**Background**

A distribution utility is extending its indoor 12 kV substations. It needs an incoming panel: metal-clad switchgear with a withdrawable circuit breaker, joining supply cables to the busbars. The maker is a switchgear works with sheet-metal, resin-casting and machining shops. It builds 600 panels a year. Its cutting tables take blanks up to 1250 mm wide.

**Goals**

- Carry 630 A at 12 kV, 50 Hz; withstand 20 kA for 4 s, 50 kA peak, 42 kV for a minute and 75 kV impulse.
- Move the breaker between service and isolation behind a shut door, in 12 crank turns at most.
- Be ready to close again within 10 s of closing.
- Open by hand, doors shut, without control supply.
- Earth the cables with the station's handle (17 mm hexagon, 400 mm arm), using 250 N at most.
- Block moving a closed breaker, earthing a live cable, and opening a cable door on unearthed cables.
- Cover live contacts when the breaker is withdrawn.
- Send internal-arc gas away from the operator.

**Constraints**

- Left end of a row: 800 mm wide and 2300 mm high, end cover and screw heads apart, the next panel closing up on the right.
- The next panel's busbars are 80 x 10 mm. Measured behind the frame's front and above the floor, they lie at 750/2020, 938/2020 and 1126/1800 mm.
- Station contact pattern: 35 mm diameter, 210 mm between phases, 275 mm between upper and lower contacts.
- Three 300 mm² cables, 34 mm in diameter, rise through the floor; lowest cable bolt at least 600 mm up.
- Overall depth at most 1700 mm; delivery through an opening 1100 x 2600 mm.
- At most 850 kg, lifted by slings.
- Indoors, −5 to 40 °C, with condensation; IP4X when shut.
- Supplies: 220 V DC and 230 V AC.

The designer's answer:

**Where the breaker stands**

The contact pattern, the busbar positions and the cable height fix most of the circuit, so I place the breaker first. It could roll on the floor. Its lower contacts, 280 mm above the wheels' track, would then stand about 300 mm high, well under the 600 mm asked for the cable bolts. The circuit would have to climb again behind the upper contacts, where bars and transformers need the room. So I put the rails at 827 mm. The lower contacts come to 1107 mm and the upper ones to 1382 mm, and the cables have the whole lower part, with a door at front and rear. The lowest cable bolt lies at 670 mm.

Sheet partitions make four compartments: instruments, breaker, busbars and cables. Each of the three high-voltage ones has its own roof opening under a flap that bends up along a slotted line, so arc gas leaves upward.

For 75 kV impulse I keep 125 mm of air round bare metal, less only behind or inside cast resin and sleeves, and for damp 240 mm of creepage on the post insulators. The bars are 60 x 6 copper: 630 / 360 = 1.75 A/mm². At 20 kA that is 56 A/mm², which heats them by about 90 K in 4 s. At 50 kA peak, half a metre of bar pushes its support with 2·10⁻⁷ × 50,000² × 0.5 / 0.21 = 1190 N. The post insulators therefore bolt through to an 8 mm backing bar and not to sheet alone. The contact wall and the bushing plate are stainless and the gland plate is aluminium, so no magnetic wall or floor closes round a single phase.

**A breaker that fits between 210 mm phases**

A vacuum interrupter needs a gap of only 9 mm. Standing bare, its ceramic offers 141 mm of creepage, short of 240. So each bottle is cast into a shedded epoxy pole with its terminals. The contact spring gives 215 N/mm × 7 mm = 1500 N, with 3.5 mm of wipe.

A solenoid closing the contacts directly would draw all its energy from the DC bus at once. A tension spring stores it: 24 N/mm × (68² − 9²) / 2 gives 54 J. A 20 rpm gearmotor charges it through 3:1 gears. The camshaft needs 194° at 40°/s, and the ratchet may run up to 60° before it takes hold: 5 to 6.5 s. A hand lever drives the same ratchet. Past dead centre a fixed pin lifts the charging pawl, so the closing latch alone holds the spring.

**Covering the contacts, and the travel that follows**

Two shutters slide over the contact mouths. Their steel must stand 125 mm in front of the live tips. Add 20 mm of engagement, 3 mm of sheet and 52 mm of room before the withdrawn contacts, and the truck must travel 200 mm. A single-start screw of 10 mm pitch would take 20 turns. Two starts give a 20 mm lead and 10 turns. The price is a lead angle of 19.5°, too steep to hold by friction, so the truck needs other locks. Ramps on the truck open the shutters; springs and weight close them.

A closed breaker drops a finger into a slot in the crossbeam's lock bar. Between the two end positions that bar also holds a lock under the closing latch. Pushed by hand, the truck stops in test, because a 10 mm plate on the crossbeam meets the rails' flanges.

**Earthing at the springs' speed**

Blades geared straight to the handle would close as slowly as the operator moves. Instead the handle takes them only to dead centre, at 50° of their 90°. There 42° of lost motion in the bevel wheel sets them free, and two compression springs throw them in. Each spring goes from 47 to 34 mm of compression at 28 N/mm, which gives 30 J for the pair; I estimate that closing takes 19 J.

Opening is the heavy stroke. The springs hold with 66 N m, and six blades at 410 N each, with friction of 0.15 at 190 mm, add 70 N m. The 2:1 gears halve that to 68 N m, or 170 N at the handle. I allow 180 N with the bearings.

Eccentrics on the operating shaft work the bolts of both cable doors and of the truck. A magnet bars the handle's port until the voltage indicator, fed by capacitors in the cable insulators, finds the cable dead.

**Sheet, resin and copper at 600 a year**

The frame is 2 mm coated steel, with 3 mm for loaded plates, punched or laser cut and folded. I rivet it, since welding would burn the coating off. Rivets on the right side are flush so that the next panel closes up. The end cover is 1450 mm wide, beyond the cutting table, so it is two halves welded over a rib.

Boxes, bushings, insulators, poles and arm sleeves are epoxy gelled under pressure in moulds, which asks for bores that let cores draw. Flat bars are sawn or bent and drilled. Fixed contacts and contact arms are turned and silvered. Most levers are laser cut. The bevel gears are investment cast with their teeth, because the wheel's lost-motion windows would be awkward to mill. The interrupters are brazed in a vacuum furnace, which the works lacks, so a firm has to be found for that.

I buy the relay, meters, motor, coils, one-way bearings, switches, arresters, cable ends, heaters, locks and hinges.

**Order of assembly**

1. Rivet floor, sides, posts and splices into an open shell.
2. Fit the gland plate, cable ends, earth bar and arresters, then lower in the earthing switch and the cable bars.
3. Hang the cable doors and fit the rails and the operating shaft.
4. Lower in the contact wall, dressed with boxes and shutters; slide the transformers in from the rear.
5. Fit the busbars, the instrument compartment and the deck.
6. Roll in the truck, built aside, and hang the upper doors.
7. Close the roof and fit the lifting beams and covers.

**What holds, and what I have to watch**

- Size: met. It is 935 x 1531 x 2303 mm over hood, knobs and screw heads, inside 1100, 1700 and 2600. Without its end cover and removable busbar hood the cabinet is 800 wide, apart from the wall bushings, which reach into the next panel; the lid stands at 2300.
- Busbars: on the next panel's line, at 750/2020, 938/2020 and 1126/1800 mm, but the joint is still open. Two bars on one line can't lap, and the bushings have room for the next panel's only 10 mm further back. The buyer must say whether its bar ends are set back so far; if not, this panel's bars and bushings must move 10 mm forward.
- Contact pattern: met, 35 mm contacts at 210 and 275 mm, as asked. Cable bolts: met, 670 mm against 600.
- Mass: met by estimate, 720 to 760 kg against 850, to be weighed. Two lugs alone would carry up to 3.7 kN each, against 22 kN in shear for their two rivets.
- Crank turns: met, 200 / 20 = 10 against 12, through a port in the shut breaker door. The crank, with a socket for the screw's 11 mm square, and the trip key, an 18 mm tube 350 mm long with a 120 mm cross handle and slotted for the trip shaft's pin, are loose tools packed with each panel. Recharging: met by calculation, 6.5 s at most against 10.
- Drawing the breaker right out: not yet met. It needs a trolley that locks to the frame, or it would drop off rails 827 mm up. The trolley's catch on the frame, the joint between its rails and the panel's, and its stand against tipping have to be worked out.
- Handle force: 180 N estimated, to be tested.
- Opening by hand without supply: met. A key through the breaker door's second port pulls the trip latch. Closing is different: it needs the control plug in and fed.
- Interlocks: provided against moving a closed breaker and against opening a cable door on unearthed cables, to be tested; against earthing a live cable, not yet met. With control power off, a tool can push the magnet's bolt back, so the operator must then prove the cable dead by other means. Since that lets a live cable be earthed, the bolt's end must be shut away from tools; earthing then waits for the 220 V. The hole in the post can't simply be left out: through it the fitter pushes the bolt back, to lift the port's slide while the operating shaft goes in. A cover has to be worked out that goes on after the shaft and clears the breaker door's edge, which lies over the hole.
- Contacts covered: not yet met. The shutters have no automatic latch, only holes for a padlock. With the breaker out, a hand can push them off live contacts, so they need a latch that only the truck releases, and only as it leaves test: in test an arm can still reach them over the shield.
- Supplies: met by the bought parts' ratings. One of the four circuit breakers feeds the heaters, where a type for DC alone would not do, so all four are rated for 230 V AC as well as 250 V DC.
- Voltage withstand, temperature rise, work at −5 °C, IP4X and internal arc: to be tested. Two 50 W heaters work against condensation; whether they keep the insulation dry is to be tested too.
- 20 kA for 4 s and 50 kA peak: to be tested. The main circuit's tightest section is the poles' flexible link, 240 mm². With no heat lost it would rise by some 230 K; its 56 mm of free leaves end in heavy copper, which takes part of that. How much has to be worked out before release, and the link made thicker if it still gets too hot.
- Earthing onto a live cable by mistake: to be tested.
- The breaker door has no interlock, and 140 mm stays open between the breaker's shield and the instrument floor. That door must stay locked in service. An arm can pass the gap toward live poles, so an interlock must hold the door shut unless the truck is in test or out of the panel, and bar the crank while the door is open. The model that follows still lacks this interlock, the shutter latch, the trolley and the cover over the magnet's bolt, and it can't be released until all four are in.

design.py (build123d, millimetres) builds the pieces and their assembly, and ends with product, the parts list, where each made piece names the folder of its shop programs. Its other words: bodies: what moves as one, the first standing still; joins: how the copies of a body hold; joints: a tree, each at 0 in the pose drawn; stops: copies that meet at the end of a range; loops: pins that close a linkage; couples: gears, screws, belts and cables; followers: pushed along until they touch; springs: their two ends; cables: drawn only; order: each copy with the way it comes from, and how far; show: about six seconds of the product at work; stands: false if it is held, hung or bolted down; mounted: what a wall, door or bench holds; yearly: how many are made in a year; spec: the ratings, loads, sizes and flows of such a product; drives: what moves each axis; tools: tool points with their payload; harnesses: wires and cables with their ends, holds and runs, cut to length; fills: oil, gas, sand, potting or vacuum in a vessel, not drawn. Part 1 of 10:

FILE: design.py
"""12 kV 630 A metal-clad incoming panel with a withdrawable vacuum breaker.

It stands in service: doors locked, truck racked in, breaker closed and charged, earthing switch open.
x runs to the right, y rearward from the frame's face, z up from the floor.
"""

from contextlib import contextmanager
from functools import cache
from itertools import pairwise
from math import acos, asin, atan2, ceil, copysign, cos, degrees, dist, pi, radians, sin, tan

from build123d import *


X, Y, Z = Vector(1, 0, 0), Vector(0, 1, 0), Vector(0, 0, 1)
BOTH = (-1, 1)
CUT = Mode.SUBTRACT

# ---- Sizes: fasteners
CLEAR = {3: 3.4, 4: 4.5, 5: 5.5, 6: 6.6, 8: 9, 10: 11, 12: 13.5}  # clearance hole by thread
PITCH = {3: 0.5, 4: 0.7, 5: 0.8, 6: 1, 8: 1.25, 10: 1.5, 12: 1.75}
FLATS = {5: 8, 6: 10, 8: 13, 10: 16, 12: 18}
RIVET_D, RIVET_HOLE, RIVET_HEAD, RIVET_CONE = 4.8, 4.9, 9, 120
HEAVY_RIVET_D, HEAVY_RIVET_HOLE, HEAVY_RIVET_HEAD = 6.4, 6.6, 11
RIVET_NUT_D, RIVET_NUT_HEAD, RIVET_NUT_L = 11, 11.8, 16  # M8
COLLAR_H = 1.5  # drawn round a tapped hole in sheet
WASHER_D, WASHER_T = 29, 3  # captive conical washer M12, pressed flat
INSERT = {10: (18, 22), 12: (26, 30)}  # cast-in inserts: diameter and length by thread
PIN_D, PIN_GRIP, NYLON_BORE = 10, 17.4, 10.2  # link pins and shoulder screws run in reamed holes
RUN, SLIP, WELD_GAP = 0.08, 0.03, 0.2  # off a running pin; a reamer's oversize for bright bar; round a shaft that is welded in
PRESS = 0.02  # interference of press fits
CROSS_PIN, CLIP_GROOVE = 5, 1.1  # spring pins; groove for DIN 6799 8
HUB_D, HUB_L = 34, 14  # pinned hubs on 20 shafts
LIMIT_W, LIMIT_D, LIMIT_BODY, LIMIT_AXIS = 31, 30, (-55, 12), 12.5  # limit switch 31 wide, EN 50047
LIMIT_FREE, LIMIT_ROLLER, LIMIT_TRAVEL, LIMIT_PRESSED = 31, 11, 6, 4
ROOT_R = 1  # in the inside corners of what is quenched
PLAY = 0.2  # end play of levers, rollers and collars

# ---- Sizes: cabinet
WIDTH, HEIGHT = 800, 2300
DEPTH = 1450  # of the frame; 1500 over the doors
TOP = 2210  # of the roof
T, T3 = 2, 3  # sheet; loaded plates
LONG_RADIUS = 2.5  # inside the bends that run the whole height
HALF = WIDTH / 2
INNER = HALF - T
OPENING = 328  # half the clear width between the posts
POST_DEPTH, POST_LEG, POST_RIVET_Y = 80, 60, 30
LIP, LIP_LINE = 32, 19  # flanges of partitions, and their rivet line
RIM = 40  # flanges of floor, sills, roof and instrument floor
SEAM_Y = 465  # between front and rear side sheets
SPLICE_W, SPLICE_D = 80, 16
SPLICES = ((45, 600), (1090, 2165))
LV_Z, LV_Y = 1605, 420  # floor and back of the instrument compartment
DECK_Z, DECK_END, STRIP_Z = 800, 775, 705
STRIP_SCREW_X, STRIP_SCREW_Z, STRIP_RIVETS = 246, 755, 25
DECK_RAIL_Y, DECK_RAIL_H = 2 * T, 64
WALL_Y = 783  # rear face of the contact wall
WALL_FOOT = DECK_Z - T - T3
LEDGE_Z, BUS_FRONT, BUS_REAR, BUS_FLOOR = 1700, 590, 1287, 1245  # busbar compartment
HATCH_W, HATCH_H, HATCH_Z, HATCH_LAP = 580, 760, 1715, 35
BEARER_Z, BEARER_LIP = (795, 880), 35
RAIL_Z, RAIL_GAP, RAIL_LEG, RAIL_Y = 827, 43, 26, (6, 690)  # the wheels run on RAIL_Z
DUCT_Z, DUCT_GAP = {-1: (RIM, BEARER_Z[0] - T), 1: (BEARER_Z[1] + T, LV_Z - T)}, 0.5  # covers shut the posts' wire ducts from floor to bearer to instrument floor
DUCT_FLANGE_TOP, POST_CLEAR = 635, 1  # the lower covers' flanges end under the shaft bracket; round the instrument floor's tongues
VENT_W, VENTS = 600, ((460, 120), (660, 590), (1320, 120))  # roof openings: front edge and length
FLAP_T, FLAP_ROOT, FLAP_LAP, FLAP_HINGE = 1.5, 38, 8, 33
LUG_Y, LUG_W, LUG_T, LUG_Z = (598, 1266), 56, 6, (-38, 88)  # the lugs hand the slings' pull to the side sheets in shear
LIFT_BEAM_Z, LIFT_EYE_D, LIFT_EYE_X, LIFT_EYE_Z = (25, 60), 30, 356, 57  # over the roof, between the flaps, which can stand up past it
HEADER_GAP, LID_DEPTH = 2.5, 25
COVER_OFF, COVER_DEPTH = 20, 15  # left end cover: its face from the side, and its returns
COVER_SCREW_EDGE, COVER_SCREW_Z = 90, (150, 730, 1480, 2060)
COVER_RIB_Z = (60, 2150)
SPACER = COVER_OFF - T
ANCHOR_X, ANCHOR_Y = 372, (200, 1240)  # M12 floor anchors

# ---- Sizes: doors and what they carry
DOOR_LEFT, DOOR_RIGHT, DOOR_DEPTH = -365, 380, 25
DOOR_SWING, DOOR_FOLD = 120, 192  # open for work; folded back against the end cover
DOOR_X = (DOOR_LEFT + DOOR_RIGHT) / 2
DOORS = {  # lower and upper edge, hinges, locks, middle of the window
    "instrument": (1600, 2207, (1665, 2140), (1665, 2140), None),
    "breaker": (787, 1575, (855, 1180, 1505), (855, 1180, 1505), 1161),
    "cable": (20, 713, (120, 610), (160, 562), 533),
    "rear": (20, 845, (120, 745), (160, 562), 660),
}
HINGE_X, HINGE_OFF, HINGE_D, HINGE_L = -373, 18, 14, 56
LOCK_X, LOCK_D, LOCK_BODY, LOCK_FLATS = 356, 28, 22, 20
CAM_W, CAM_TONGUE, CAM_REACH, CAM_T = 18, 10, 30, 4  # no 12.5 ball passes the tongue's slot in the post
CAM_DEPTH = DOOR_DEPTH + T + 0.1
FRAME_W, FRAME_H, FRAME_T, STUD_EDGE = 342, 236, 4, 11
SIGHT_W, SIGHT_H = 282, 178
LATTICE_PITCH, LATTICE_HOLE, LATTICE_COLUMNS, LATTICE_ROWS = 31.5, 18.5, 9, 10
PANE_W, PANE_H, PANE_T, PANE_R = 300, 194, 10, 5
STIFFENER_X, STIFFENER_W, STIFFENER_L, STIFFENER_D = (-295, 300), 36, 540, 18
NAME_PLATE = ((280, 0), (280, -10), (260, -27), (154, -27), (130, -41))  # its right half, from the door's top edge
NOTICE = (-284, 1426, 133, 208)  # x, z, width, height
MIMIC = (DOOR_X, 1407, 124, 196)
PORT_Z, TRIP_PORT_X, PORT_D, PORT_RING_D, PORT_RING_T = 848, 122, 30, 64, 4
REAR_COVER_HALF, REAR_COVER_Z = 385, (855, 2207)
RELAY = (-169, 2016, 148, 221)
DISPLAY = (-168, 1755, 135, 198)
INDICATOR = (219, 1815, 96, 48)
METER_X, METER_Z, METER_W, METER_CUT = (0, 110, 220), 2016, 80, 76
LAMP_X, LAMP_Z = (-25, 45, 115), 1815
BUTTON_X, SWITCH_X, TRIP_LINK_X, CONTROL_Z = -25, 75, (184, 253), 1714
DEVICE_HOLE = 22.3  # 22 mm hole, IEC 60947-5-1
BEZEL = 4  # what a bezel is wider than its cut-out
TRIP_LINK_W, TRIP_LINK_H = 22, 44

# ---- Sizes: instrument compartment
GEAR_PLATE_W, GEAR_PLATE_H, GEAR_PLATE_FOOT, GEAR_PLATE_Z = 620, 510, 25, 1890
DIN_RAIL_L, DIN_RAIL_V, DIN_RAIL_H = 540, (150, -80), 7.5  # DIN rail 35 x 7.5, IEC 60715
TRUNK_V, TRUNK_W, TRUNK_D = (35, -180), 40, 80
TRUNK_SLOT, TRUNK_PITCH, TRUNK_GAPS = 8, 20, (-80, 0, 120, 180)  # at the gaps a finger is broken out for a thick branch
TERMINAL_W, TERMINALS, MCB_W, MCBS, END_STOP_W, EARTH_BLOCK_W = 62, 4, 35.6, 4, 9, 58
RAIL_DEVICES = {  # width, height, height of the nose, depth of shoulder and nose, poles, toggle
    "Miniature breaker": (MCB_W, 85, 45, 44, 68, 2, True),
    "Thermostat": (MCB_W, 70, 45, 35, 50, 2),
    "Terminal block": (TERMINAL_W, 48, 30, 32, 42, 10),
    "Earth block": (EARTH_BLOCK_W, 48, 30, 32, 42, 7),
}
SOCKET_X, SOCKET_Y, SOCKET_L, SOCKET_W, SOCKET_H, SOCKET_RIB, PLUG_H = 190, 170, 150, 44, 28, 5, 65

# ---- Sizes: main circuit
PHASE_PITCH, ARM_PITCH, ARM_HEIGHT = 210, 275, 280  # 12 kV truck; the lower arms above the rails
PHASES = (-PHASE_PITCH, 0, PHASE_PITCH)
LOWER_Z = RAIL_Z + ARM_HEIGHT
UPPER_Z = LOWER_Z + ARM_PITCH
CONTACT_D, CONTACT_L, CONTACT_TIP, CONTACT_FOOT, CONTACT_BORE = 35, 72, 855, 18, 25  # fixed contact 35
BAR_W, BAR_T, BAR_END, BAR_PITCH = 60, 6, 20, 40  # bar end 60
BAR_Y = CONTACT_TIP + CONTACT_L
FLANGE, FLANGE_T, FLANGE_PITCH = 170, 14, 140
BOX_R, BOX_WALL, BOX_NOSE, BOX_CHIMNEY = 68, 10, 48, 115
BOX_SEAT = WALL_Y - BAR_Y - BAR_T
BUS_W, BUS_T, BUS_EDGE, BUS_X = 80, 10, 2, (-260, 365)  # they end in their bushings
BUS_LAP = PHASE_PITCH - BAR_END  # the next panel's bars come through the bushings to here, with a bar end 80
BUSES = ((750, 2020), (BAR_Y + BAR_T + BUS_T / 2, 2020), (1126, 1800))
BRANCH_JOGS = ((1780, 1925), None, (1665, 1720))  # heights between which a branch runs over to its busbar
BUSHING_WINDOW, BUSHING_PLATE, BUSHING_MID = (532, 378), (600, 416), (943, 1910)
BUSHING_R, BUSHING_ENDS, BUSHING_WEB = 55, (-128, 113), (-60, -46)  # from the plate's inner face; 125 through air on both sides
HOOD_W, HOOD_H, HOOD_D, HOOD_LIP = 536, 384, 112, 30
INSULATOR_L, INSULATOR_Z = BAR_Y - WALL_Y, 1620
BACKING_L, BACKING_W, BACKING_T = 520, 80, 8  # flat bar behind the post insulators
INSULATOR_R, DIVIDER_D, DIVIDER_END, TAP_OFF = 27, 20, 100, 9  # the capacitor in a sensing insulator, and its tap from the foot
CT_W, CT_L, CT_H, CT_Y, CT_Z = 148, 270, 220, 1140, 1180
CT_FOOT_W, CT_FOOT_T, CT_BOLTS = 204, 18, (176, 210)  # bolted from below, in the cable compartment
CT_ROD_D, CT_SPIGOT, CT_ROD_Z, CT_BAR_W, CT_BAR_T, CT_PAD, CT_LEG = 22, 20, 95, 40, 15, 15, 120
CT_CORE, CT_CORE_Y, CT_BUILD = (70, 110, 40), 27, 4  # bore, outside and width; the winding's build
CT_TURNS, CT_AMPS = 120, 5  # 600/5 A
CABLE_BAR_Y, CABLE_BAR_END, CABLE_POST_Z = 1250, 650, 850
TRANSOM_Y, TRANSOM_H = CABLE_BAR_Y + BAR_T + INSULATOR_L, 100
CABLE_D, CABLE_Y, LUG_PALM = 34, 1271, 8
CLEAT_Z, CLEAT_BEAM_H = 200, 70
GLAND_W, GLAND_L, GROMMET_D = 620, 146, 50
ARRESTER_Y, ARRESTER_H, STRAP_W, STRAP_T = 1085, 260, 25, 3
EARTH_BAR_Y, EARTH_BAR_Z, EARTH_BAR_W, EARTH_BAR_HALF = 1160, RIM + 30, 40, 390  # bar end 40
HEATER_W, HEATER_L, HEATER_LEAD, LEAD_NOTCH = 46, 170, -16, (12, 17)

# ---- Sizes: shutters
SHUTTER_Y, SHUTTER_H = 730, 144  # its rear face
GUIDE_X, GUIDE_Y, GUIDE_D, GUIDE_BORE, GUIDE_H, GUIDE_Z = 303, 742, 12, 12.4, 120, (875, 1615)
HOLDER_H = 16
RAMP_Z = 160  # of the truck's ramps, above the rails
SHUTTER_PIVOT_Y, SHUTTER_PIVOT_OFF, PIVOT_FACE, PIVOT_L = SEAM_Y, 26, 354, 40
SHUTTER_ARM, SHUTTER_SWING, SHUTTER_LEVER_T = 252, 16, 5  # it swings so far to each side of level
ROLLER_ARM, ROLLER_LEAD, ROLLER_D, ROLLER_X = 60, 8, 20, 297
SHUTTER_FACE = {-1: 322, 1: 342}  # outer face of the lower and the upper lever
SHUTTER_RISE = {-1: SHUTTER_H / 2 + 4, 1: 440}  # of its middle above its lever's pin
LEG_W, LEG_LAP = 34, 20
SHUTTER_SPRING_ARM, SHUTTER_ANCHOR, HANGER_H, HANGER_BAR = 150, (609, 1298), 70, 4  # the spring hooks round the bar under its hanger's window
PADLOCK_D, PADLOCK_ARM = 9, SHUTTER_PIVOT_OFF / sin(radians(SHUTTER_SWING))
SHUTTER_SPRING = (2, 14, 96, 238)  # wire, outside, active coils, free length
SHUTTER_LIFT = 2 * SHUTTER_ARM * sin(radians(SHUTTER_SWING))

# ---- Sizes: earthing switch and its interlocks
DRIVE_X, DRIVE_Z, DRIVE_D, DRIVE_Y, DRIVE_TURN = 364, 750, 20, (8, DEPTH - 22), 180  # the operating shaft
DRIVE_FLATS, DRIVE_HEX, EARTH_PORT_D, PORT_LIFT = 17, 18, 28, 30  # the station's loose handle, 400 long, takes 180 N to part the blades
PORT_SLIDE_X, PORT_SLIDE_SPAN = (-28, 31), (-175, 63)
PORT_LOCK_PIVOT, PORT_LOCK_TIP, PORT_LOCK_THROW, PORT_LOCK_END = (352, 140), 340, 6, 403  # the slide swings its tip by the throw
EARTH_Y, EARTH_D, EARTH_X, EARTH_TURN = 1020, 25, (-310, 349), 90  # the blades' shaft
BEVEL_MODULE, BEVEL_TEETH, BEVEL_FACE, BEVEL_BACKLASH = 4, (14, 28), 16, 0.3
BEVEL_PIN, BEVEL_HUB_WALL, BEVEL_FILLET, BEVEL_WEB = 8, 8, 3, 22  # the web's slope
SWITCH_BEAM_Y, SWITCH_BEAM_Z = 945, (505, 828)
SLEEVE_BORE, SLEEVE_D, SLEEVE_Y = DRIVE_D + 0.2, 28, (1140, 1365)  # insulates the shaft where it passes the right cable bar
SWITCH_BRACKET_T, SWITCH_BEARING_X, SWIVEL_HALF = 5, 295, 18
GEAR_BRACKET_H, GEAR_BRACKET_KNEE, STOP_PIN_L, STOP_PIN_R = 76, 40, 50, 25  # the knee keeps 125 from the live contact; the pinion's pin is the handle's stop
BLADE_W, BLADE_T, BLADE_SPAN, BLADE_GAP, BLADE_BOLTS, BLADE_TIE = 40, 5, (18, 208), 30, (32, 56), 150
BLADE_SPACER, BLADE_SPRING_L = BLADE_GAP - 1, 8.4  # the contact lifts the blades off their spacer: the stack's 790 N then give 410 N on it
BLADE_BEVEL, BLADE_LEAD = 2.5, 20  # depth and angle of the lead-in
STAR_W, STAR_T, STAR_R, STAR_SPAN = 60, 4, 45, (-16, 26)  # the straps that short the three phases
EARTH_FLAG_X, EARTH_FLAG = 50, (68, 30, 36)  # radius, width and length of its face
EARTH_CONTACT_T, EARTH_CONTACT_REACH = 8, 55
SNAP_X, SNAP_CRANK, SNAP_DROP, SNAP_SEAT, SWIVEL_FLAT = PHASE_PITCH / 2, 45, 200, 22, 10  # springs past centre
SNAP_DEAD, LOST_MOTION = 50, 42  # past this dead centre the blades run free of the handle: the springs give 30 J, and closing takes 19
SWIVEL_D, SWIVEL_SEAT, SWIVEL_BORE = 35, 30, 15
SNAP_SPRING = (5, 28, 18, 170)
STOP_BAR_T, STOP_BAR_R = 8, 10
THROW, ECCENTRIC_D, ECCENTRIC_L = 4.5, 34, 17
LOCK_PIVOT, LOCK_LEVER_T, DOOR_LOCK_T, LOCK_TAIL = 90, 5, 8, 180  # the pivot lies so far under the shaft
DOG_R, DOG_W, DOG_Z = 30, 14, DOOR_LOCK_T + 2 * PLAY  # on each eccentric, beside its lever
LOCK_Y = (45, 490, DEPTH - 45)  # faces of the brackets: front door, truck, rear door
HOOK_X, HOOK_W, HOOK_Z, HOOK_SHOULDER, TAIL_OFF = 344, 20, 490, (-7, 15), 4
DOOR_PAWL_PIVOT, DOOR_PAWL_SWING, PAWL_T = (16, 620), 5, 12
MAGNET_X, MAGNET_D, MAGNET_L, MAGNET_BOLT, MAGNET_STROKE = 374, 25, 36, 8, 6
NOSE_H, NOSE_L, NOSE_SLOT, SKID_HOLE = 18, 47, (10, 26), 14  # the nose bars the truck over all the handle's lost motion
RISER_X, COLLECTOR_Z = -300, 640

# ---- Sizes: truck, with y from the chassis' front and z from the rails
TEST_Y, TRAVEL, LEAD = 80, 200, 20  # the chassis' front in the test position; ten turns to service
SKID_T, SKID_PLAY, SKID_BEVEL, SKID_LEAD = 25, 0.5, 2, 15  # the skids guide the truck between the rails' webs
CHASSIS_HALF, CHASSIS_L, CHASSIS_Z, CHASSIS_H = OPENING - T3 - SKID_PLAY - SKID_T, 385, 50, 44
BUFFER_X, BUFFER_T = (250, 323), 15
WHEEL_D, WHEEL_RECESS, WHEEL_Y, AXLE_L = 42, 17, (36, 360), 16
AXLE_Z = WHEEL_D / 2
BEAM_HALF, BEAM_D, BEAM_H = 320, 36, 38
BEAM_PLATE_T, BEAM_PLATE_W, BEAM_PLATE_TAPER = 10, 56, (60, 200)  # with the beam it bears 6.7 kN, or 30 N m on the crank, at 170 MPa
LATCH_D, LATCH_X, LATCH_STROKE, HANDLE_X, HANDLE_D, HANDLE_OUT = 16, (208, 340), 18, (217, 292), 8, 48
HANDLE_IN, HANDLE_BEND, KEY_PORT = 6, 14, 19
LATCH_BLOCK_X, LATCH_BLOCK_W, LATCH_BORE, LATCH_SPRING = (228, 306), 12, 16.5, (1.4, 20, 9, 72)
LATCH_PAWL_PIVOT, LATCH_PAWL_SWING, PAWL_SPRING_SEAT, PAWL_SPRING = (165, 9), 15, (-19, 4), (0.8, 7, 12, 36)
SCREW_D, SCREW_PITCH, SCREW_JOURNAL, SCREW_FLANGE, NUT_Y = 20, 10, 16, 25, (7, 37)  # stub trapezoidal thread, two starts, left-handed
SCREW_MINOR, SCREW_RUN_OUT = 16, 8
SCREW_ROOT, SCREW_TIP, SCREW_FLANK = 0.25, 4.5, 15  # clearance at the root, and the groove's width there
THRUST_T, SQUARE, SQUARE_L = 1.5, 11, 10
SCREW_NOSE = -BEAM_D - THRUST_T - PLAY - HUB_L
LOCK_BAR_X, LOCK_BAR_W, LOCK_BAR_T, LOCK_BAR_CAM = -55, 25, 8, 30  # its cam lies at this y in service
LOCK_BAR_Z = AXLE_Z + BEAM_H / 2 - T3 - LOCK_BAR_T / 2
LOCK_SLOT, LOCK_NOTCH = (72, 89.5), 4  # the finger's slot as the truck stands at either end; the closing lock's fall
STIRRUP_Y, STIRRUP_T, STIRRUP_GAP, STIRRUP_LEG = 57, 12, 36, 18
WIPER_W, WIPER_T, WIPER_PRELOAD = 19, 0.8, 6  # each arm is bent so many degrees further than it sits
CASE_HALF, CASE_T, CASE_BACK, CASE_TOP, POLE_DECK, SPANNER_HOLE = 283, 4, 150, 490, 116, 24
SIDE_X = CASE_HALF + CASE_T
FASCIA_Y, FASCIA_FOOT, PANEL_T = -25, 58, 10
SHIELD_Y, SHIELD_HALF, SHIELD_TOP, WING_L = 52, 319, 636, 408
PLUG_LOCK_W, PLUG_LOCK_FOOT, PLUG_LOCK_LAP, PLUG_LOCK_GAP = 40, 38, 12, 3
RAMP_Y, RAMP_OFF, RAMP_T, RAMP_SLOPE, RAMP_NOSE = (200, 441), 12, 6, 30, 5

# ---- Sizes: vacuum interrupter, with z from the poles' deck
BOTTLE_D, BOTTLE_WALL, BOTTLE_FOOT, BOTTLE_TOP = 76, 5, 209, 374
GAP, WIPE, FLEX = 9, 3.5, 1.5  # shafts and deck yield by FLEX under the contact springs; they are drawn unbent
STROKE = GAP + WIPE + FLEX
SPUN_T, SPUN_R, BRAZE_GAP = 1, 2, 0.1  # spun shells: sheet and inside radius; room for filler, on the diameter
END_CAP_H, END_CAP_CROWN, END_CAP_MOUTH = 12, 58, 62
CERAMIC_Z = (BOTTLE_FOOT + END_CAP_H, BOTTLE_TOP - END_CAP_H)
VAPOUR_D, VAPOUR_HOLE, VAPOUR_RIM, VAPOUR_Z, CERAMIC_LEDGE = 55, 40, 65, (268, 322), 3.5  # the vapour shield hangs on the ledge
STEM_D, STEM_BODY, STEM_NECK, STEM_NECK_L, STEM_SPIGOT, STEM_SPIGOT_L = 22, 28, 18, 5, 10, 5
STEM_OUT, STEM_FLATS, STEM_FLAT_L, STEM_TAP, STEM_SHOULDER = 35, 19, 68, 25, 32
STEM_END = BOTTLE_FOOT - STEM_OUT
ARC_D, ARC_T, ARC_RING, ARC_SLOTS, ARC_SLOT_W = 42, 8, (16, 26), 4, 2  # the contacts touch on the ring
ARC_SPIRAL, ARC_TIP_R = ((11, 30), (17, 65), (23, 100)), 1.2  # radius and angle along a slot; the petals' tips
ARC_Z = (BOTTLE_FOOT + BOTTLE_TOP + GAP) / 2
BELLOWS_D, BELLOWS_BORE, BELLOWS_L, BELLOWS_FREE, BELLOWS_FOLDS, BELLOWS_PLY = 40, 30, 50, 51, 14, 0.12  # never stretched
BELLOWS_Z = BOTTLE_FOOT + SPUN_T
BELLOWS_CAP_D, BELLOWS_CAP_H, BELLOWS_CAP_Z = 48, 13, BELLOWS_Z + BELLOWS_L + SPUN_T
STEM_GUIDE_L, STEM_GUIDE_RIM, STEM_GUIDE_T, STEM_GUIDE_R, STEM_PLAY = 21, 44, 3, 0.8, 0.6  # the draft narrows the play to 0.15

# ---- Sizes: poles, with z from their deck
POLE_Y, POLE_R, POLE_BASE, POLE_BORE, POLE_BELLY = 300, 64, 136, 54, 14  # its lower part stands rearward by the belly, to house the link
LOW_ARM = ARM_HEIGHT - POLE_DECK
HIGH_ARM = LOW_ARM + ARM_PITCH
TERMINAL_D, TERMINAL_FACE, TERMINAL_FLAT, TERMINAL_THREAD, RISER_HEAD = 50, 100, 18, 25, 18
RISER_TOP = HIGH_ARM - TERMINAL_FLAT  # of the fixed stem
TONGUE_SKIN = 2  # resin round the lower terminal's tongue, whose contact face stands as far proud
BRAID_W, BRAID_T, BRAID_Y, BRAID_LOOP, BRAID_RISE = 40, 6, 52, (17, 38), 20  # 56 of free leaves span 29, for a stroke of 9
WIPE_SPRING_L, SEAT_T, CAP_FLANGE, CAP_THREAD, CAP_SCREW = 31 - FLEX, 8, 4, 8, (24, 1.5)  # 1500 N at 31
SEAT_FLATS, SEAT_WASHER, STEM_PIN_D, STEM_PIN_FLATS, THREAD_RELIEF = 25, 2.5, 12, 10.5, 2.5
STEM_THREAD, STEM_KEY, STEM_SOCKET = 20, 6, 4
CUP_BORE, CUP_DEPTH, CUP_THREAD, EYE_FLAT = 22.4, 20, 12, 16
CAP_TOP = STEM_END - BRAID_T - SEAT_WASHER - SEAT_T - WIPE_SPRING_L
CUP_TOP, CUP_H, CUP_D, EYE_D, EYE_TOP, ROD_FOOT = CAP_TOP - CAP_FLANGE, 25, 32, 20, 32, STROKE + 3
STEM_PIN_HEAD = CUP_TOP - CAP_THREAD - WIPE - FLEX
ARM_D, ARM_L, ARM_FOOT, ARM_BORE, ARM_SEAT, ENGAGED = 40, 150, 24, 24.5, 12, 20
ARM_BOSS_D, ARM_LAP, ARM_SLEEVE_WALL, ARM_SLEEVE_SHORT = 70, 20, 5, 25  # the sleeve laps the pole's boss so far to each side of the terminal's face
TULIP_TIP = CONTACT_TIP + ENGAGED - TEST_Y - TRAVEL - POLE_Y - TERMINAL_FACE  # tulip 35, from the terminal's face
FINGERS, FINGER_L, FINGER_T, FINGER_H, GARTER_R, GARTER_D, GARTER_OFF = 12, 70, 5, 14, 31, 6, 17
TULIP_MID = TULIP_TIP - FINGER_L / 2
CAGE_D, CAGE_T, CAGE_BORE, CAGE_ROOT = 58, 4, 14, 25

# ---- Sizes: spring mechanism, as (y, z) on the truck
SHAFT_D, JOURNAL_D, BUSH_D, BUSH_L, BEARING_D, BEARING_L, BEARING_FLANGE = 25, 20, 23, 15, 32, 20, 5
ROCKER_D, ROCKER_HALF, SADDLE = 45, 240, 16  # the rocker shaft's body carries 7.4 kN; its arms begin so far from its axis
ARM_END, EYE_T, FORK_T = 12, 8, 4
FORK_OFF = (EYE_T + FORK_T) / 2 + 2 * PLAY
MAIN, ROCKER, CAMSHAFT, LATCH_AXIS, ANCHOR = (80, 180), (215, 85), (80, 252), (56, 322), (70, 465)
TOGGLE_X, TOGGLE_CRANK, TOGGLE_LINK, ROCKER_FRONT = PHASE_PITCH / 2, 28, 79, 135
FOLLOWER_X, FOLLOWER_ARM, FOLLOWER_ANGLE, FOLLOWER_D, FOLLOWER_W, FOLLOWER_CHEEK = 18, 36, 172, 40, 22, 6
NEEDLE_D, NEEDLE_L = 14, 15  # HK 1015 in the cam roller
CAM_X, CAM_WIDTH, CAM_BASE, CAM_START, CAM_RISE, CAM_DWELL = 8, 12, 21, -104, 115, 6  # the cam is clear of the roller before the spring has run down
CAM_SKEW, CAM_OVER, MAIN_OVER = 0.7, 1.5, 2.6  # the rise starts fast and ends slowly; it lifts the roller, and turns the main shaft, so far past the trip latch
CRANK_R, CRANK_ANGLE, STOP_X, STOP_ROLLER_D = 30, -101, -29, 20  # charged, the crank stands 14 degrees past its dead centre
CRANK_PIN_D, CRANK_PIN_HEAD, CRANK_PIN_RUNOUT, CRANK_PIN_KEY, CRANK_PIN_SOCKET = 18, (22, 3), 2, 8, 5
SHEAVE_D, SHEAVE_RIM, SHEAVE_W, SHEAVE_GROOVE, SHEAVE_NECK = 28, 34, 12, 8, 23  # its rim passes through the closing spring's hook
CLOSE_X, TRIP_X, PROP_T, PROP_SWING, PROP_TAIL, PROP_HEEL = -45, 25, 6, 15, 36, 64
PROP_PIVOT, PROP_COLLAR = 14, 18
CLOSING_LOCK_Z, CLOSING_LOCK_W, CLOSING_LOCK_SWING = 135, 10, 2.6
COIL_D, COIL_L, COIL_STROKE, PUSH_STROKE, PUSH_D = 38, 63, 14, 7.8, 12
CHEEK_X, CHEEK_Z = 100, (205, 482)
SPUR_MODULE, SPUR_TEETH, SPUR_X, SPUR_W = 2, (18, 54), 113, 14
MOTOR_X, MOTOR_SHAFT, PINION_HUB = 139, 12, (22, SPUR_W + 10)
MOTOR_KEY, MOTOR_KEYWAY = 4, 7.8  # DIN 6885; the groove's floor from the axis
BACKSTOP_D, BACKSTOP_EAR, BACKSTOP_RING, INNER_RING_D = 56, 37, 47, 29  # CSK 20
FREEWHEEL_BORE, FREEWHEEL_RING, FREEWHEEL_D, FREEWHEEL_W = 25, 34, 52, 15  # CSK 25
CAMSHAFT_D = JOURNAL_D - 0.02  # beside the backstop's seat; all three one-way bearings sit on ground n6 seats
SHELF_Z, SHELF_Y, SHELF_X = 348, 90, (-64, 60)
CLOSING_SPRING_X, OPENING_ARM_X, OPENING_ARM, OPENING_ANGLE, ANCHOR_D, ANCHOR_THREAD = -158, -215, 45, 205, 16, 24
CLOSING_SPRING, OPENING_SPRING, PROP_SPRING = (7.5, 50, 17, 204), (5, 38, 29, 218), (1, 10, 10, 41)
DAMPER_X, DAMPER_ARM, DAMPER_ANGLE, DAMPER_STROKE = 222, 45, 26, 19  # it brakes the contacts over the whole gap
AUX_CAM, AUX_CREST, AUX_FOOT = 36, (50, 101), (29, 135)  # cam on the damper arm: radius, angles of its crest, radius and angle of its flank's foot
LOBE_BASE, LOBE_ARM, LOBE_R, LOBE_LAG, LOBE_OVER = 20, 18, 8, 12, 8  # on the camshaft's collar; it stops the motor
CLUTCH_X, RATCHET_X, RATCHET_W, RATCHET_RUNOUT = SPUR_X + SPUR_W + 1, 146, 7, 0.5
RATCHET_TEETH, RATCHET_TIP, RATCHET_ROOT, RATCHET_GULLET, RATCHET_LAG = 6, 18, 13, 2.5, 15
CLAW_PIVOT, CLAW_EYE, CLAW_BORE, CLAW_T, CLAW_REACH, CLAW_LIFT = (25, -11), 8, 10.1, 16, 22.5, 14  # the charging pawl, from the camshaft; charged, it stands lifted by so many degrees
CLAW_TAIL, CLAW_POCKET, CLAW_SPRING, CARRIER_HUB = (8.5, 12.5, 4), 3, (0.6, 6, 10, 28), (28, CLAW_T - RATCHET_W)
KNOCK_OFF, CLAW_PIN_HEAD = (42, 35), (14, 2)  # radius and angle of the fixed pin that lifts the pawl once the crank is past dead centre
BLOCK_X, BLOCK_TAB, BLOCK_TIP = -60, (34, 40), 11  # the closing magnet's seat, the tab that carries it, and its drawn bolt's reach
PUMP_ARM, PUMP_T, PUMP_END, PUMP_ANGLE, PUMP_SWING = 135, 10, 7, 180, 20  # hand charging lever, at rest
TRIP_SHAFT_D, TRIP_ROD_X, TRIP_ROD_Y, TRIP_ROD_W, TRIP_PULL, TRIP_ARM_T, TRIP_ARM_END = 12, 47, 103, 12, 12, 5, 4  # emergency trip
BOARD_W, BOARD_H, BOARD_T, BOARD_CORNER, BOARD_X, BOARD_Z, BOARD_OFF = 150, 110, 2.4, 2, -195, 345, 10
BOARD_SUPPLIES = ("RELEASE", "C-", "C-", "CLOSE", "M-", "RUN")  # the nets of its terminals, from pin 1
BOARD_LOADS = ("RUN", "M-", "CLOSE", "HOLD", "READY", "C-", "C-", "RELEASE")

# ---- Sizes: wire ways
SMALL_WAY, MIDDLE_WAY, LARGE_WAY = 20, 25, 32  # holes for grommets
TIE_SLOT, TIE_BAR = (8, 4), 8  # slots for a cable tie, and the bar that it goes round
LOOM_BAR_Z, LOOM_BAR_W, CONDUIT_BORE, FITTING_H = 1880, 12, 16, 24
LOOM_TIE_X, DUCT_TIE_Z = (-235, -195, -75, 0, 70, 130), range(1000, 1600, 135)
BOND_X, BOND_DROP = -345, 160  # a door's earth bolt on its post, and how far it lies under the door's stud
PE_X = -85  # the instrument compartment's earth conductor runs over the floor to the earth bar


# ---- Helpers: places


def spot(x, y, z, out=Z, along=None):
    """A place whose z looks along `out`. Its y points up on upright faces and rearward on level ones."""
    along = along or (Y if abs(out.Z) > 0.5 else Z).cross(out)
    return Plane((x, y, z), along, out).location


def sunk(row, depth):
    """The same places, further in along their axes."""
    return [at * Pos(0, 0, -depth) for at in row]


def behind(row, grip):
    """The places on the far side of a stack, looking the other way."""
    return [at * Pos(0, 0, -grip) * Rot(180, 0, 0) for at in row]


def on(frames, row):
    """A row repeated in each frame."""
    return [frame * at for frame in frames for at in row]


def pinned(hubs, z, length=30):
    """A cross pin through each hub, at that height."""
    return on(hubs, [Pos(0, -length / 2, z) * Rot(90, 0, 0)])


def corners(dx, dy, z=0):
    return [Pos(i * dx / 2, j * dy / 2, z) for i in BOTH for j in BOTH]


def radial(centre, radius, angle):
    return (centre[0] + radius * cos(radians(angle)), centre[1] + radius * sin(radians(angle)))


def heading(a, b):
    return degrees(atan2(b[1] - a[1], b[0] - a[0]))


def knee(a, first, b, second):
    """The angle of a crank at a, `first` long, whose link, `second` long, reaches b."""
    span = dist(a, b)
    return heading(a, b) - degrees(acos((first**2 + span**2 - second**2) / (2 * first * span)))


def across(x, point, angle=0, side=1):
    """A place on an axis along x through the point (y, z); its own x is turned by the angle from +y toward +z."""
    return spot(x, *point, side * X, Vector(0, *radial((0, 0), 1, angle)))


def toward(x, a, b, skip=0):
    """A place `skip` beyond the point a (y, z), looking at b."""
    return spot(x, *radial(a, skip, heading(a, b)), Vector(0, b[0] - a[0], b[1] - a[1]).normalized(), X)


def hooked(sizes, x, first, first_d, second, second_d):
    """Place, length and pin centres of a tension spring whose hooks lie round two pins along x, each given as (y, z) and diameter."""
    near, far = [(d + sizes[0]) / 2 for d in (first_d, second_d)]
    return toward(x, first, second, -near) * Rot(0, 0, 90), near + dist(first, second) + far, [Pos(x, *pin) for pin in (first, second)]


# ---- Helpers: sketches


def outline(*points):
    """A polygon; a third number rounds that corner."""
    with BuildSketch() as sketch:
        Polygon(*[p[:2] for p in points], align=None)
        for p in points:
            if len(p) > 2:
                fillet(sketch.vertices().sort_by_distance((p[0], p[1], 0))[0], p[2])
    return sketch.sketch


def half_section(*points):
    """The (radius, z) outline of a round piece."""
    return Plane.XZ * outline(*points)


def bent(points, t, radius=None):
    """The section of a bent sheet or bar. One face runs through the points, the metal lies t to its left; the inside radius is one thickness if not given."""
    radius = radius or abs(t)
    ways = [(Vector(b) - Vector(a)).normalized() for a, b in zip(points, points[1:])]
    lefts = [Vector(-w.Y, w.X) for w in ways]
    near, far = [], []
    for p, a, b in zip(points, lefts[:1] + lefts, lefts + lefts[-1:]):
        q, turn = Vector(p) + (a + b) * (t / (1 + a.dot(b))), a.cross(b).Z * t
        radii = [(), ()] if abs(turn) < 1e-9 else [(radius + abs(t),), (radius,)][:: 1 if turn > 0 else -1]
        near.append((*p, *radii[0]))
        far.append((q.X, q.Y, *radii[1]))
    return outline(*near, *far[::-1])


def lever(hub, *ends):
    """A hub of that radius with tapering arms to round ends (x, y, radius)."""
    with BuildSketch() as sketch:
        for x, y, r in ends:
            way, lean = heading((0, 0), (x, y)), degrees(acos((hub - r) / dist((0, 0), (x, y))))
            with BuildLine():
                root = ThreePointArc(*[radial((0, 0), hub, way + a) for a in (lean, 180, -lean)])
                tip = ThreePointArc(*[radial((x, y), r, way + a) for a in (-lean, 0, lean)])
                Line(root @ 1, tip @ 0)
                Line(tip @ 1, root @ 0)
            make_face()
    return sketch.sketch


def sheds(core, tip, first, pitch, count):
    """Points of a rising row of rounded, drafted ribs, for a half section."""
    root, crest = 0.32 * pitch, 0.18 * pitch
    return [p for k in range(count) for z in [first + k * pitch] for p in ((core, z - root), (tip, z - crest, 0.8 * crest), (tip, z + crest, 0.8 * crest), (core, z + root))]


def involute_flank(module, teeth, backlash, r, turn=0):
    """The point at radius r on a 20 degree involute tooth that is turned by so many pitches, from the pitch point, x outward."""
    radius, involute = module * teeth / 2, lambda a: tan(a) - a
    half = (pi * module / 2 - backlash) / (2 * radius) + involute(radians(20)) - involute(acos(min(radius * cos(radians(20)) / r, 1)))
    return radial((-radius, 0), r, degrees(half) + 360 * turn / teeth)


def tooth(module, teeth, backlash):
    """One tooth about its pitch point."""
    radius = module * teeth / 2
    root, flank = radius - 1.25 * module, lambda r: involute_flank(module, teeth, backlash, r)
    low = max(radius * cos(radians(20)), root)
    points, foot = [flank(low + (radius + module - low) * k / 4) for k in range(5)], flank(root - 0.5)
    with BuildSketch() as sketch:
        with BuildLine():
            for s in BOTH:
                Spline(*[(x, s * y) for x, y in points])
            Line(points[-1], (points[-1][0], -points[-1][1]))
            Polyline(points[0], foot, (foot[0], -foot[1]), (points[0][0], -points[0][1]))
        make_face()
    return sketch.sketch


def tooth_gap(module, teeth, backlash):
    """The room between two cast teeth about its pitch point, with a fully rounded root."""
    points = [involute_flank(module, teeth, backlash, module * (teeth / 2 + 1.2 - 0.41 * k), -0.5) for k in range(6)]
    with BuildSketch() as sketch:
        with BuildLine():
            first, second = [Spline(*[(x, s * y) for x, y in points]) for s in BOTH]
            TangentArc(first @ 1, second @ 1, tangent=first % 1)
            Line(first @ 0, second @ 0)
        make_face()
    return sketch.sketch


# ---- Helpers: features of the piece that is being built


def block(x0, x1, y0, y1, z0, z1, mode=Mode.ADD):
    with Locations(((x0 + x1) / 2, (y0 + y1) / 2, (z0 + z1) / 2)):
        Box(abs(x1 - x0), abs(y1 - y0), abs(z1 - z0), mode=mode)


def boss(d, z0, z1, mode=Mode.ADD):
    with Locations((0, 0, (z0 + z1) / 2)):
        Cylinder(d / 2, abs(z1 - z0), mode=mode)


def pad(w, h, r, z0, z1, mode=Mode.ADD, row=(Location(),)):
    """A rectangle with round corners at each place, from z0 to z1."""
    shape = outline((-w / 2, -h / 2, r), (w / 2, -h / 2, r), (w / 2, h / 2, r), (-w / 2, h / 2, r))
    extrude([(at * Pos(0, 0, z0) * shape).face() for at in row], z1 - z0, mode=mode)


def root_fillet(d, z):
    """Rounds the inside corner where a hub of that diameter meets a face."""
    fillet([edge for edge in edges().filter_by(GeomType.CIRCLE) if abs(2 * edge.radius - d) + abs(edge.arc_center.Z - z) < 0.01], ROOT_R)


def hollow_corners(plate):
    return [edge for edge in plate.edges().filter_by(Axis.Z) if sum(plate.is_inside(edge.center() + radial((0, 0), 0.3, angle)) for angle in range(5, 360, 15)) > 13]


def hexagon(flats, z0, z1, mode=Mode.ADD):
    extrude(Pos(0, 0, z0) * outline(*[radial((0, 0), flats / 3**0.5, 60 * k) for k in range(6)]), z1 - z0, mode=mode)


def holes(d, *points):
    """Through holes along z."""
    with Locations(*(points or [(0, 0)])):
        Hole(d / 2)


def cross_hole(d, z):
    with Locations(Pos(0, 0, z) * Rot(90, 0, 0)):
        Hole(d / 2)


def drill(row, d, at=Location(), depth=10):
    """A hole under each place of a row, in a piece that stands `at`."""
    with Locations(*on([at.inverse()], row)):
        boss(d, -depth, 0, CUT)


def countersink(row, d, rim, cone, at=Location()):
    with Locations(*on([at.inverse()], row)):
        CounterSinkHole(d / 2, rim / 2, 6, cone)


def punch(row, w, h, at=Location(), r=2, depth=10):
    """A window under each place of a row, in a piece that stands `at`."""
    pad(w, h, r, -depth, 0, CUT, on([at.inverse()], row))


def rivet_seats(row, at=Location()):
    countersink(row, RIVET_HOLE, RIVET_HEAD, RIVET_CONE, at)


def nut_seats(row, at=Location()):
    countersink(row, RIVET_NUT_D, RIVET_NUT_HEAD, 90, at)


def tapped(row, m, at=Location(), t=T):
    """Tapped holes with collars drawn on the sheet's far side."""
    with Locations(*on([at.inverse()], row)):
        boss(m + t, -t - COLLAR_H, 0)
        boss(m, -t - COLLAR_H, 0, CUT)


def tie_slots(row, at=Location(), sides=BOTH):
    """Slots beside each place of a row, along its x. Near an edge one slot is enough."""
    punch(on(row, [Pos(0, s * (TIE_BAR + TIE_SLOT[1]) / 2) for s in sides]), *TIE_SLOT, at, 1, 5)


def fold(edge, height, span, t, relief, radius=None):
    """Turns up a flange on a sheet that lies on z = 0. The edge's x points outward; the sheet is set back to the bend over `relief`."""
    with Locations(edge):
        block(-t - (radius or t), 0, -relief / 2, relief / 2, 0, t, CUT)
    return edge * (Plane.XZ * bent([(-3 * t, 0), (0, 0), (0, height)], t, radius)), span


def pan(half, length, t, side=None, near=None, far=None, tabs=False, radius=None):
    """A sheet on z = 0, x within half, y from 0 to length, with flanges toward +z.

    side: (height, from y, to y) on both sides; near, far: (height, half span). With tabs the sheet keeps its corners beside short flanges.
    """
    block(-half, half, 0, length, 0, t)
    edges = [(Pos(s * half, (side[1] + side[2]) / 2) * Rot(0, 0, 90 - 90 * s), side[0], side[2] - side[1]) for s in BOTH if side]
    edges += [(Pos(0, y) * Rot(0, 0, turn), end[0], 2 * end[1]) for end, y, turn in ((near, 0, -90), (far, length, 90)) if end]
    for shape, span in [fold(edge, height, span, t, span + 2 * t if tabs else 4 * (half + length), radius) for edge, height, span in edges]:
        extrude(shape, span / 2, both=True)


def tray(half, length, t, depth, closed=False, radius=None):
    """A pan with four whole flanges; closed: they overlap at the corners."""
    bend = t + (radius or t)
    pan(half, length, t, (depth, bend, length - bend), (depth, half - bend), (depth, half - bend), radius=radius)
    for s in BOTH if closed else ():
        for y, way in ((0, 1), (length, -1)):
            block(s * half, s * (half - t), y, y + way * bend, bend, depth)
            block(s * (half - t - 0.5), s * (half - bend), y, y + way * t, bend, depth)


# ---- Places and rows of fixings: cabinet


def sides(ys, zs):
    """Rivets through both side sheets."""
    return [spot(s * HALF, y, z, s * X) for s in BOTH for y in ys for z in zs]


def jambs(ys, zs, t):
    """Fixings into the posts' inner legs, through a flange t thick."""
    return [spot(s * (OPENING - t), y, z, -s * X) for s in BOTH for y in ys for z in zs]


def seam(y, z, out, xs=(-200, 200)):
    return [spot(x, y, z, out) for x in xs]


def within(row, side=0, y0=-100, y1=DEPTH + 100):
    return [at for at in row if at.position.X * side >= 0 and y0 < at.position.Y < y1]


FLOOR_AT = Pos(0, POST_DEPTH + T, 0)
SILL_AT = [spot(0, y, RIM, -Z) for y in (0, DEPTH - POST_DEPTH)]
DECK_RAIL_AT = spot(0, DECK_RAIL_Y, DECK_Z - T, -Z)
DECK_AT = spot(0, 0, DECK_Z - T)
LV_FLOOR_AT = spot(0, 0, LV_Z, -Z)
LV_BACK_AT = spot(0, LV_Y + T, LV_Z - RIM, -Y)
WALL_AT = spot(0, WALL_Y, WALL_FOOT, -Y)
LEDGE_AT = spot(0, BUS_FRONT + T, LEDGE_Z, -Z)
BUS_FRONT_AT = spot(0, BUS_FRONT, LEDGE_Z - LIP, Y)
BUS_FLOOR_AT = spot(0, WALL_Y, BUS_FLOOR, -Z)
BUS_REAR_AT = spot(0, BUS_REAR, BUS_FLOOR - LIP, -Y)
HATCH_AT = spot(0, BUS_REAR, HATCH_Z, Y)
ROOF_AT = spot(0, 0, TOP, -Z)
FLAP_AT = [Pos(0, y - FLAP_ROOT, TOP) for y, _ in VENTS]
LUG_AT = [spot(s * INNER, y, TOP, -s * X) for y in LUG_Y for s in BOTH]
DUCT_AT = [spot(s * (OPENING + T), POST_DEPTH + T, sum(DUCT_Z[v]) / 2, s * Z, s * X) for v in BOTH for s in BOTH]
END_COVER_AT = spot(-HALF - COVER_OFF, DEPTH / 2, 0, X)
COVER_RIBS = [Pos(k * (DEPTH / 2 - COVER_SCREW_EDGE), 0, T) for k in (-1, 0, 1)]
UNDER_ROOF = TOP - RIM - 2 * T  # where upright flanges end

LONG_ROW = (120, 430, 500, 920, 1330)
FLOOR_RIVETS = sides(LONG_ROW, [RIM / 2])
ROOF_RIVETS = sides((*LONG_ROW[:-1], DEPTH - POST_DEPTH - 12), [TOP - RIM / 2])
POST_RIVETS = sides((POST_RIVET_Y, DEPTH - POST_RIVET_Y), range(60, TOP, 420))
SPLICE_RIVETS = [sides((SEAM_Y - 20, SEAM_Y + 20), zs) for zs in ((300, 560), (1130, 1660))]
BEARER_RIVETS = sides((160, 690), (BEARER_Z[0] - 21, BEARER_Z[1] + 21))
LV_FLOOR_RIVETS = sides((130, 370), [LV_Z - RIM / 2])
LV_BACK_RIVETS = sides([LV_Y + T - LIP_LINE], (1680, 2100))
LEDGE_RIVETS = sides((630, 725), [LEDGE_Z - LIP_LINE])
BUS_FRONT_RIVETS = sides([BUS_FRONT + LIP_LINE], (1740, 2130))
BUS_FLOOR_RIVETS = sides((860, 1210), [BUS_FLOOR - LIP_LINE])
BUS_REAR_RIVETS = sides([BUS_REAR - LIP_LINE], (1290, 1640, 2130))
WALL_RIVETS = sides([WALL_Y - LIP_LINE], (960, 1290, 1620))
SILL_RIVETS = jambs((20, POST_DEPTH - 20, DEPTH - POST_DEPTH + 20, DEPTH - 20), [RIM / 2 - T], T)
DECK_RAIL_RIVETS = jambs((22, 62), [DECK_Z - 30], T)
RAIL_RIVETS = jambs((28, 130, 320, 520, 660), [RAIL_Z + RAIL_GAP / 2], T3)
LV_SEAM = seam(LV_Y - T, LV_Z - RIM + 14, -Y)
LEDGE_SEAM = seam(BUS_FRONT, LEDGE_Z - LIP_LINE, -Y)
WALL_TOP_SEAM = seam(WALL_Y - LIP_LINE, LEDGE_Z, Z)
WALL_SLING_HOLES = seam(WALL_Y - LIP_LINE, LEDGE_Z, Z, (-350, 350))  # the ledge shuts them
WALL_SEAM = seam(WALL_Y - T3, BUS_FLOOR - LIP_LINE, -Y, (-360, -105, 105, 360))
BUS_REAR_SEAM = seam(BUS_REAR, BUS_FLOOR - LIP_LINE, Y)
ROOF_SEAMS = [seam(y, TOP, Z) for y in (LV_Y + T - LIP_LINE, BUS_FRONT + LIP_LINE, BUS_REAR - LIP_LINE)]
STRIP_SCREWS = seam(0, STRIP_SCREW_Z, -Y, (-STRIP_SCREW_X, STRIP_SCREW_X))
KEEPER_RIVETS = on(STRIP_SCREWS, [Pos(s * STRIP_RIVETS, 0) for s in BOTH])
HATCH_BOLTS = [Pos(s * (HATCH_W + HATCH_LAP) / 2, k * HATCH_H / 2) for s in BOTH for k in (-1, 0, 1)]
FLAP_BOLTS = seam(15, 0, Z, (-240, 0, 240))
LUG_RIVETS = behind([Pos(s * LUG_W / 4, -22) for s in BOTH], T)
DUCT_SCREWS = [spot(-T, -LIP_LINE, z, -X) for z in (-200, 200)]
COVER_RIB_SCREWS = [spot(0, z, -T, -Z) for z in COVER_SCREW_Z]
END_COVER_SCREWS = on([END_COVER_AT], on(COVER_RIBS[::2], COVER_RIB_SCREWS))
END_COVER_HOLES = sunk(END_COVER_SCREWS, COVER_OFF)
PILLARS = [Pos(s * 300, y, TOP) for s in BOTH for y in (25, 360)]
LIMIT_SCREWS = [Pos(s * 10, 0) for s in BOTH]


# ---- Places and rows of fixings: doors and instruments


def on_door(x, z, door="breaker"):
    """A place on a door's face, its x to the right of the panel."""
    return spot(x, DEPTH + DOOR_DEPTH, z, Y, X) if door == "rear" else spot(x, -DOOR_DEPTH, z, -Y)


def door_at(door):
    return spot(DOOR_X, DEPTH + DOOR_DEPTH, DOORS[door][0], -Y) if door == "rear" else spot(DOOR_X, -DOOR_DEPTH, DOORS[door][0], Y)


def hinges(door):
    return [spot(HINGE_X, DEPTH + HINGE_OFF, z, Z, -X) if door == "rear" else Pos(HINGE_X, -HINGE_OFF, z) for z in DOORS[door][2]]


def locks(door):
    return [on_door(LOCK_X, z, door) for z in DOORS[door][3]]


ALL_HINGES = [at for door in DOORS for at in hinges(door)]
ALL_LOCKS = [at for door in DOORS for at in locks(door)]
HINGE_POST_SCREWS = [spot(0, HINGE_OFF + T, -z, Y) for z in (7, 21)]
HINGE_DOOR_SCREWS = {hand: [spot(hand * (DOOR_LEFT - HINGE_X + T), 9, z, hand * X) for z in (7, 21)] for hand in BOTH}
HINGE_HAND = {door: -1 if door == "rear" else 1 for door in DOORS}  # on every door the pin points up, and the leaf rests on the foot
WINDOW_STUDS = corners(FRAME_W - 2 * STUD_EDGE, FRAME_H - 2 * STUD_EDGE)
EARTH_STUD = Pos(0, STIFFENER_L / 2 + 40)  # in a stiffener, for the door's earth braid
MIMIC_RIVETS = corners(MIMIC[2] - 14, MIMIC[3] - 14, 1)
PORTS = [on_door(0, PORT_Z), on_door(TRIP_PORT_X, PORT_Z)]
METERS = [on_door(x, METER_Z) for x in METER_X]
LAMPS = [on_door(x, LAMP_Z) for x in LAMP_X]
BUTTON_AT, SWITCH_AT = on_door(BUTTON_X, CONTROL_Z), on_door(SWITCH_X, CONTROL_Z)
TRIP_LINKS = [on_door(x, CONTROL_Z) for x in TRIP_LINK_X]

HEADER_AT = Pos(0, HEADER_GAP - DOOR_DEPTH, TOP)
LID_AT = spot(0, -DOOR_DEPTH, HEIGHT, -Z)
REAR_COVER_AT = spot(0, DEPTH + COVER_OFF, REAR_COVER_Z[0], -Y)
REAR_COVER_SCREWS = [spot(s * 362, DEPTH + COVER_OFF, z, Y) for s in BOTH for z in (930, 1330, 1730, 2130)]
GEAR_PLATE_AT = spot(0, LV_Y - COVER_OFF, GEAR_PLATE_Z, -Y)
GEAR_PLATE_SCREWS = corners(GEAR_PLATE_W - 120, GEAR_PLATE_H + GEAR_PLATE_FOOT, -SPACER)
DIN_RAILS, TRUNKS = [Pos(0, v) for v in DIN_RAIL_V], [Pos(0, v) for v in TRUNK_V]
RAIL_SCREWS = [Pos(s * 250, 0) for s in BOTH]
SOCKET_AT = spot(SOCKET_X, SOCKET_Y, LV_Z - T, -Z)
SOCKET_SCREWS = [Pos(s * (SOCKET_L / 2 - 7), 0) for s in BOTH]


# ---- Places and rows of fixings: main circuit and shutters

FLANGE_BOLTS = corners(FLANGE_PITCH, FLANGE_PITCH)
BOX_AT = [spot(x, WALL_Y, z, -Y, way * X) for z, way in ((UPPER_Z, 1), (LOWER_Z, -1)) for x in PHASES]
BRANCH_AT = [Pos(x, BAR_Y, UPPER_Z) for x in PHASES]
LOWER_BAR_AT = [Pos(x, BAR_Y, LOWER_Z) for x in PHASES]
CABLE_BAR_AT = [Pos(x, CABLE_BAR_Y, CABLE_BAR_END) for x in PHASES]
CONTACT_SEATS = sunk(BOX_AT, BAR_Y - WALL_Y)
BUS_AT = [spot(0, y, z, -Y) for y, z in BUSES]
BUS_JOINTS = [[spot(x, y - BUS_T / 2 - BAR_T, z + s * BAR_PITCH / 2, -Y) for s in BOTH] for x, (y, z) in zip(PHASES, BUSES)]
BUSHING_PLATE_AT = spot(INNER, *BUSHING_MID, X)
BUSHING_PLATE_RIVETS, HOOD_BOLTS = [on([BUSHING_PLATE_AT], corners(HOOD_W + HOOD_LIP + 4, span, T)) for span in (HOOD_H, 220)]
HOOD_AT = spot(HALF + HOOD_D, BUSHING_MID[0], BUSHING_MID[1] - HOOD_H / 2, -X)
BUSHING_AT = [spot(INNER - T3, y + BUS_T / 2, z, X) for y, z in BUSES]
BUSHING_BOLTS = behind(on(BUSHING_AT, FLANGE_BOLTS), 0)
BRANCH_POSTS = [spot(x, BAR_Y, INSULATOR_Z, -Y) for x in PHASES]  # tops of the post insulators
CABLE_POSTS = [spot(x, CABLE_BAR_Y, CABLE_POST_Z, -Y) for x in PHASES]
SENSOR_AT = sunk(CABLE_POSTS, BAR_T)
TAP_AT = spot(0, INSULATOR_R, TAP_OFF - INSULATOR_L, Y)
CONTACT_BOLTS = on(CABLE_POSTS, [Pos(0, -60)])
LUG_HOLES = [[spot(x, CABLE_BAR_Y, CABLE_BAR_END + BAR_END + k * BAR_PITCH, -Y) for x in PHASES] for k in (0, 1)]
TRANSOM_AT = spot(0, TRANSOM_Y, CABLE_POST_Z - TRANSOM_H / 2, Y)
TRANSOM_RIVETS = jambs([DEPTH - 22], (CABLE_POST_Z - 25, CABLE_POST_Z + 25), T3)
CT_AT = [spot(x, CT_Y, CT_Z, -Z) for x in PHASES]
CT_BEAM_AT = Pos(0, CT_Y - CT_L / 2 - 5, CT_Z)
CT_BEAM_RIVETS = sides((CT_Y - 100, CT_Y, CT_Y + 100), [CT_Z + LIP_LINE])
CT_FEET = corners(*CT_BOLTS)
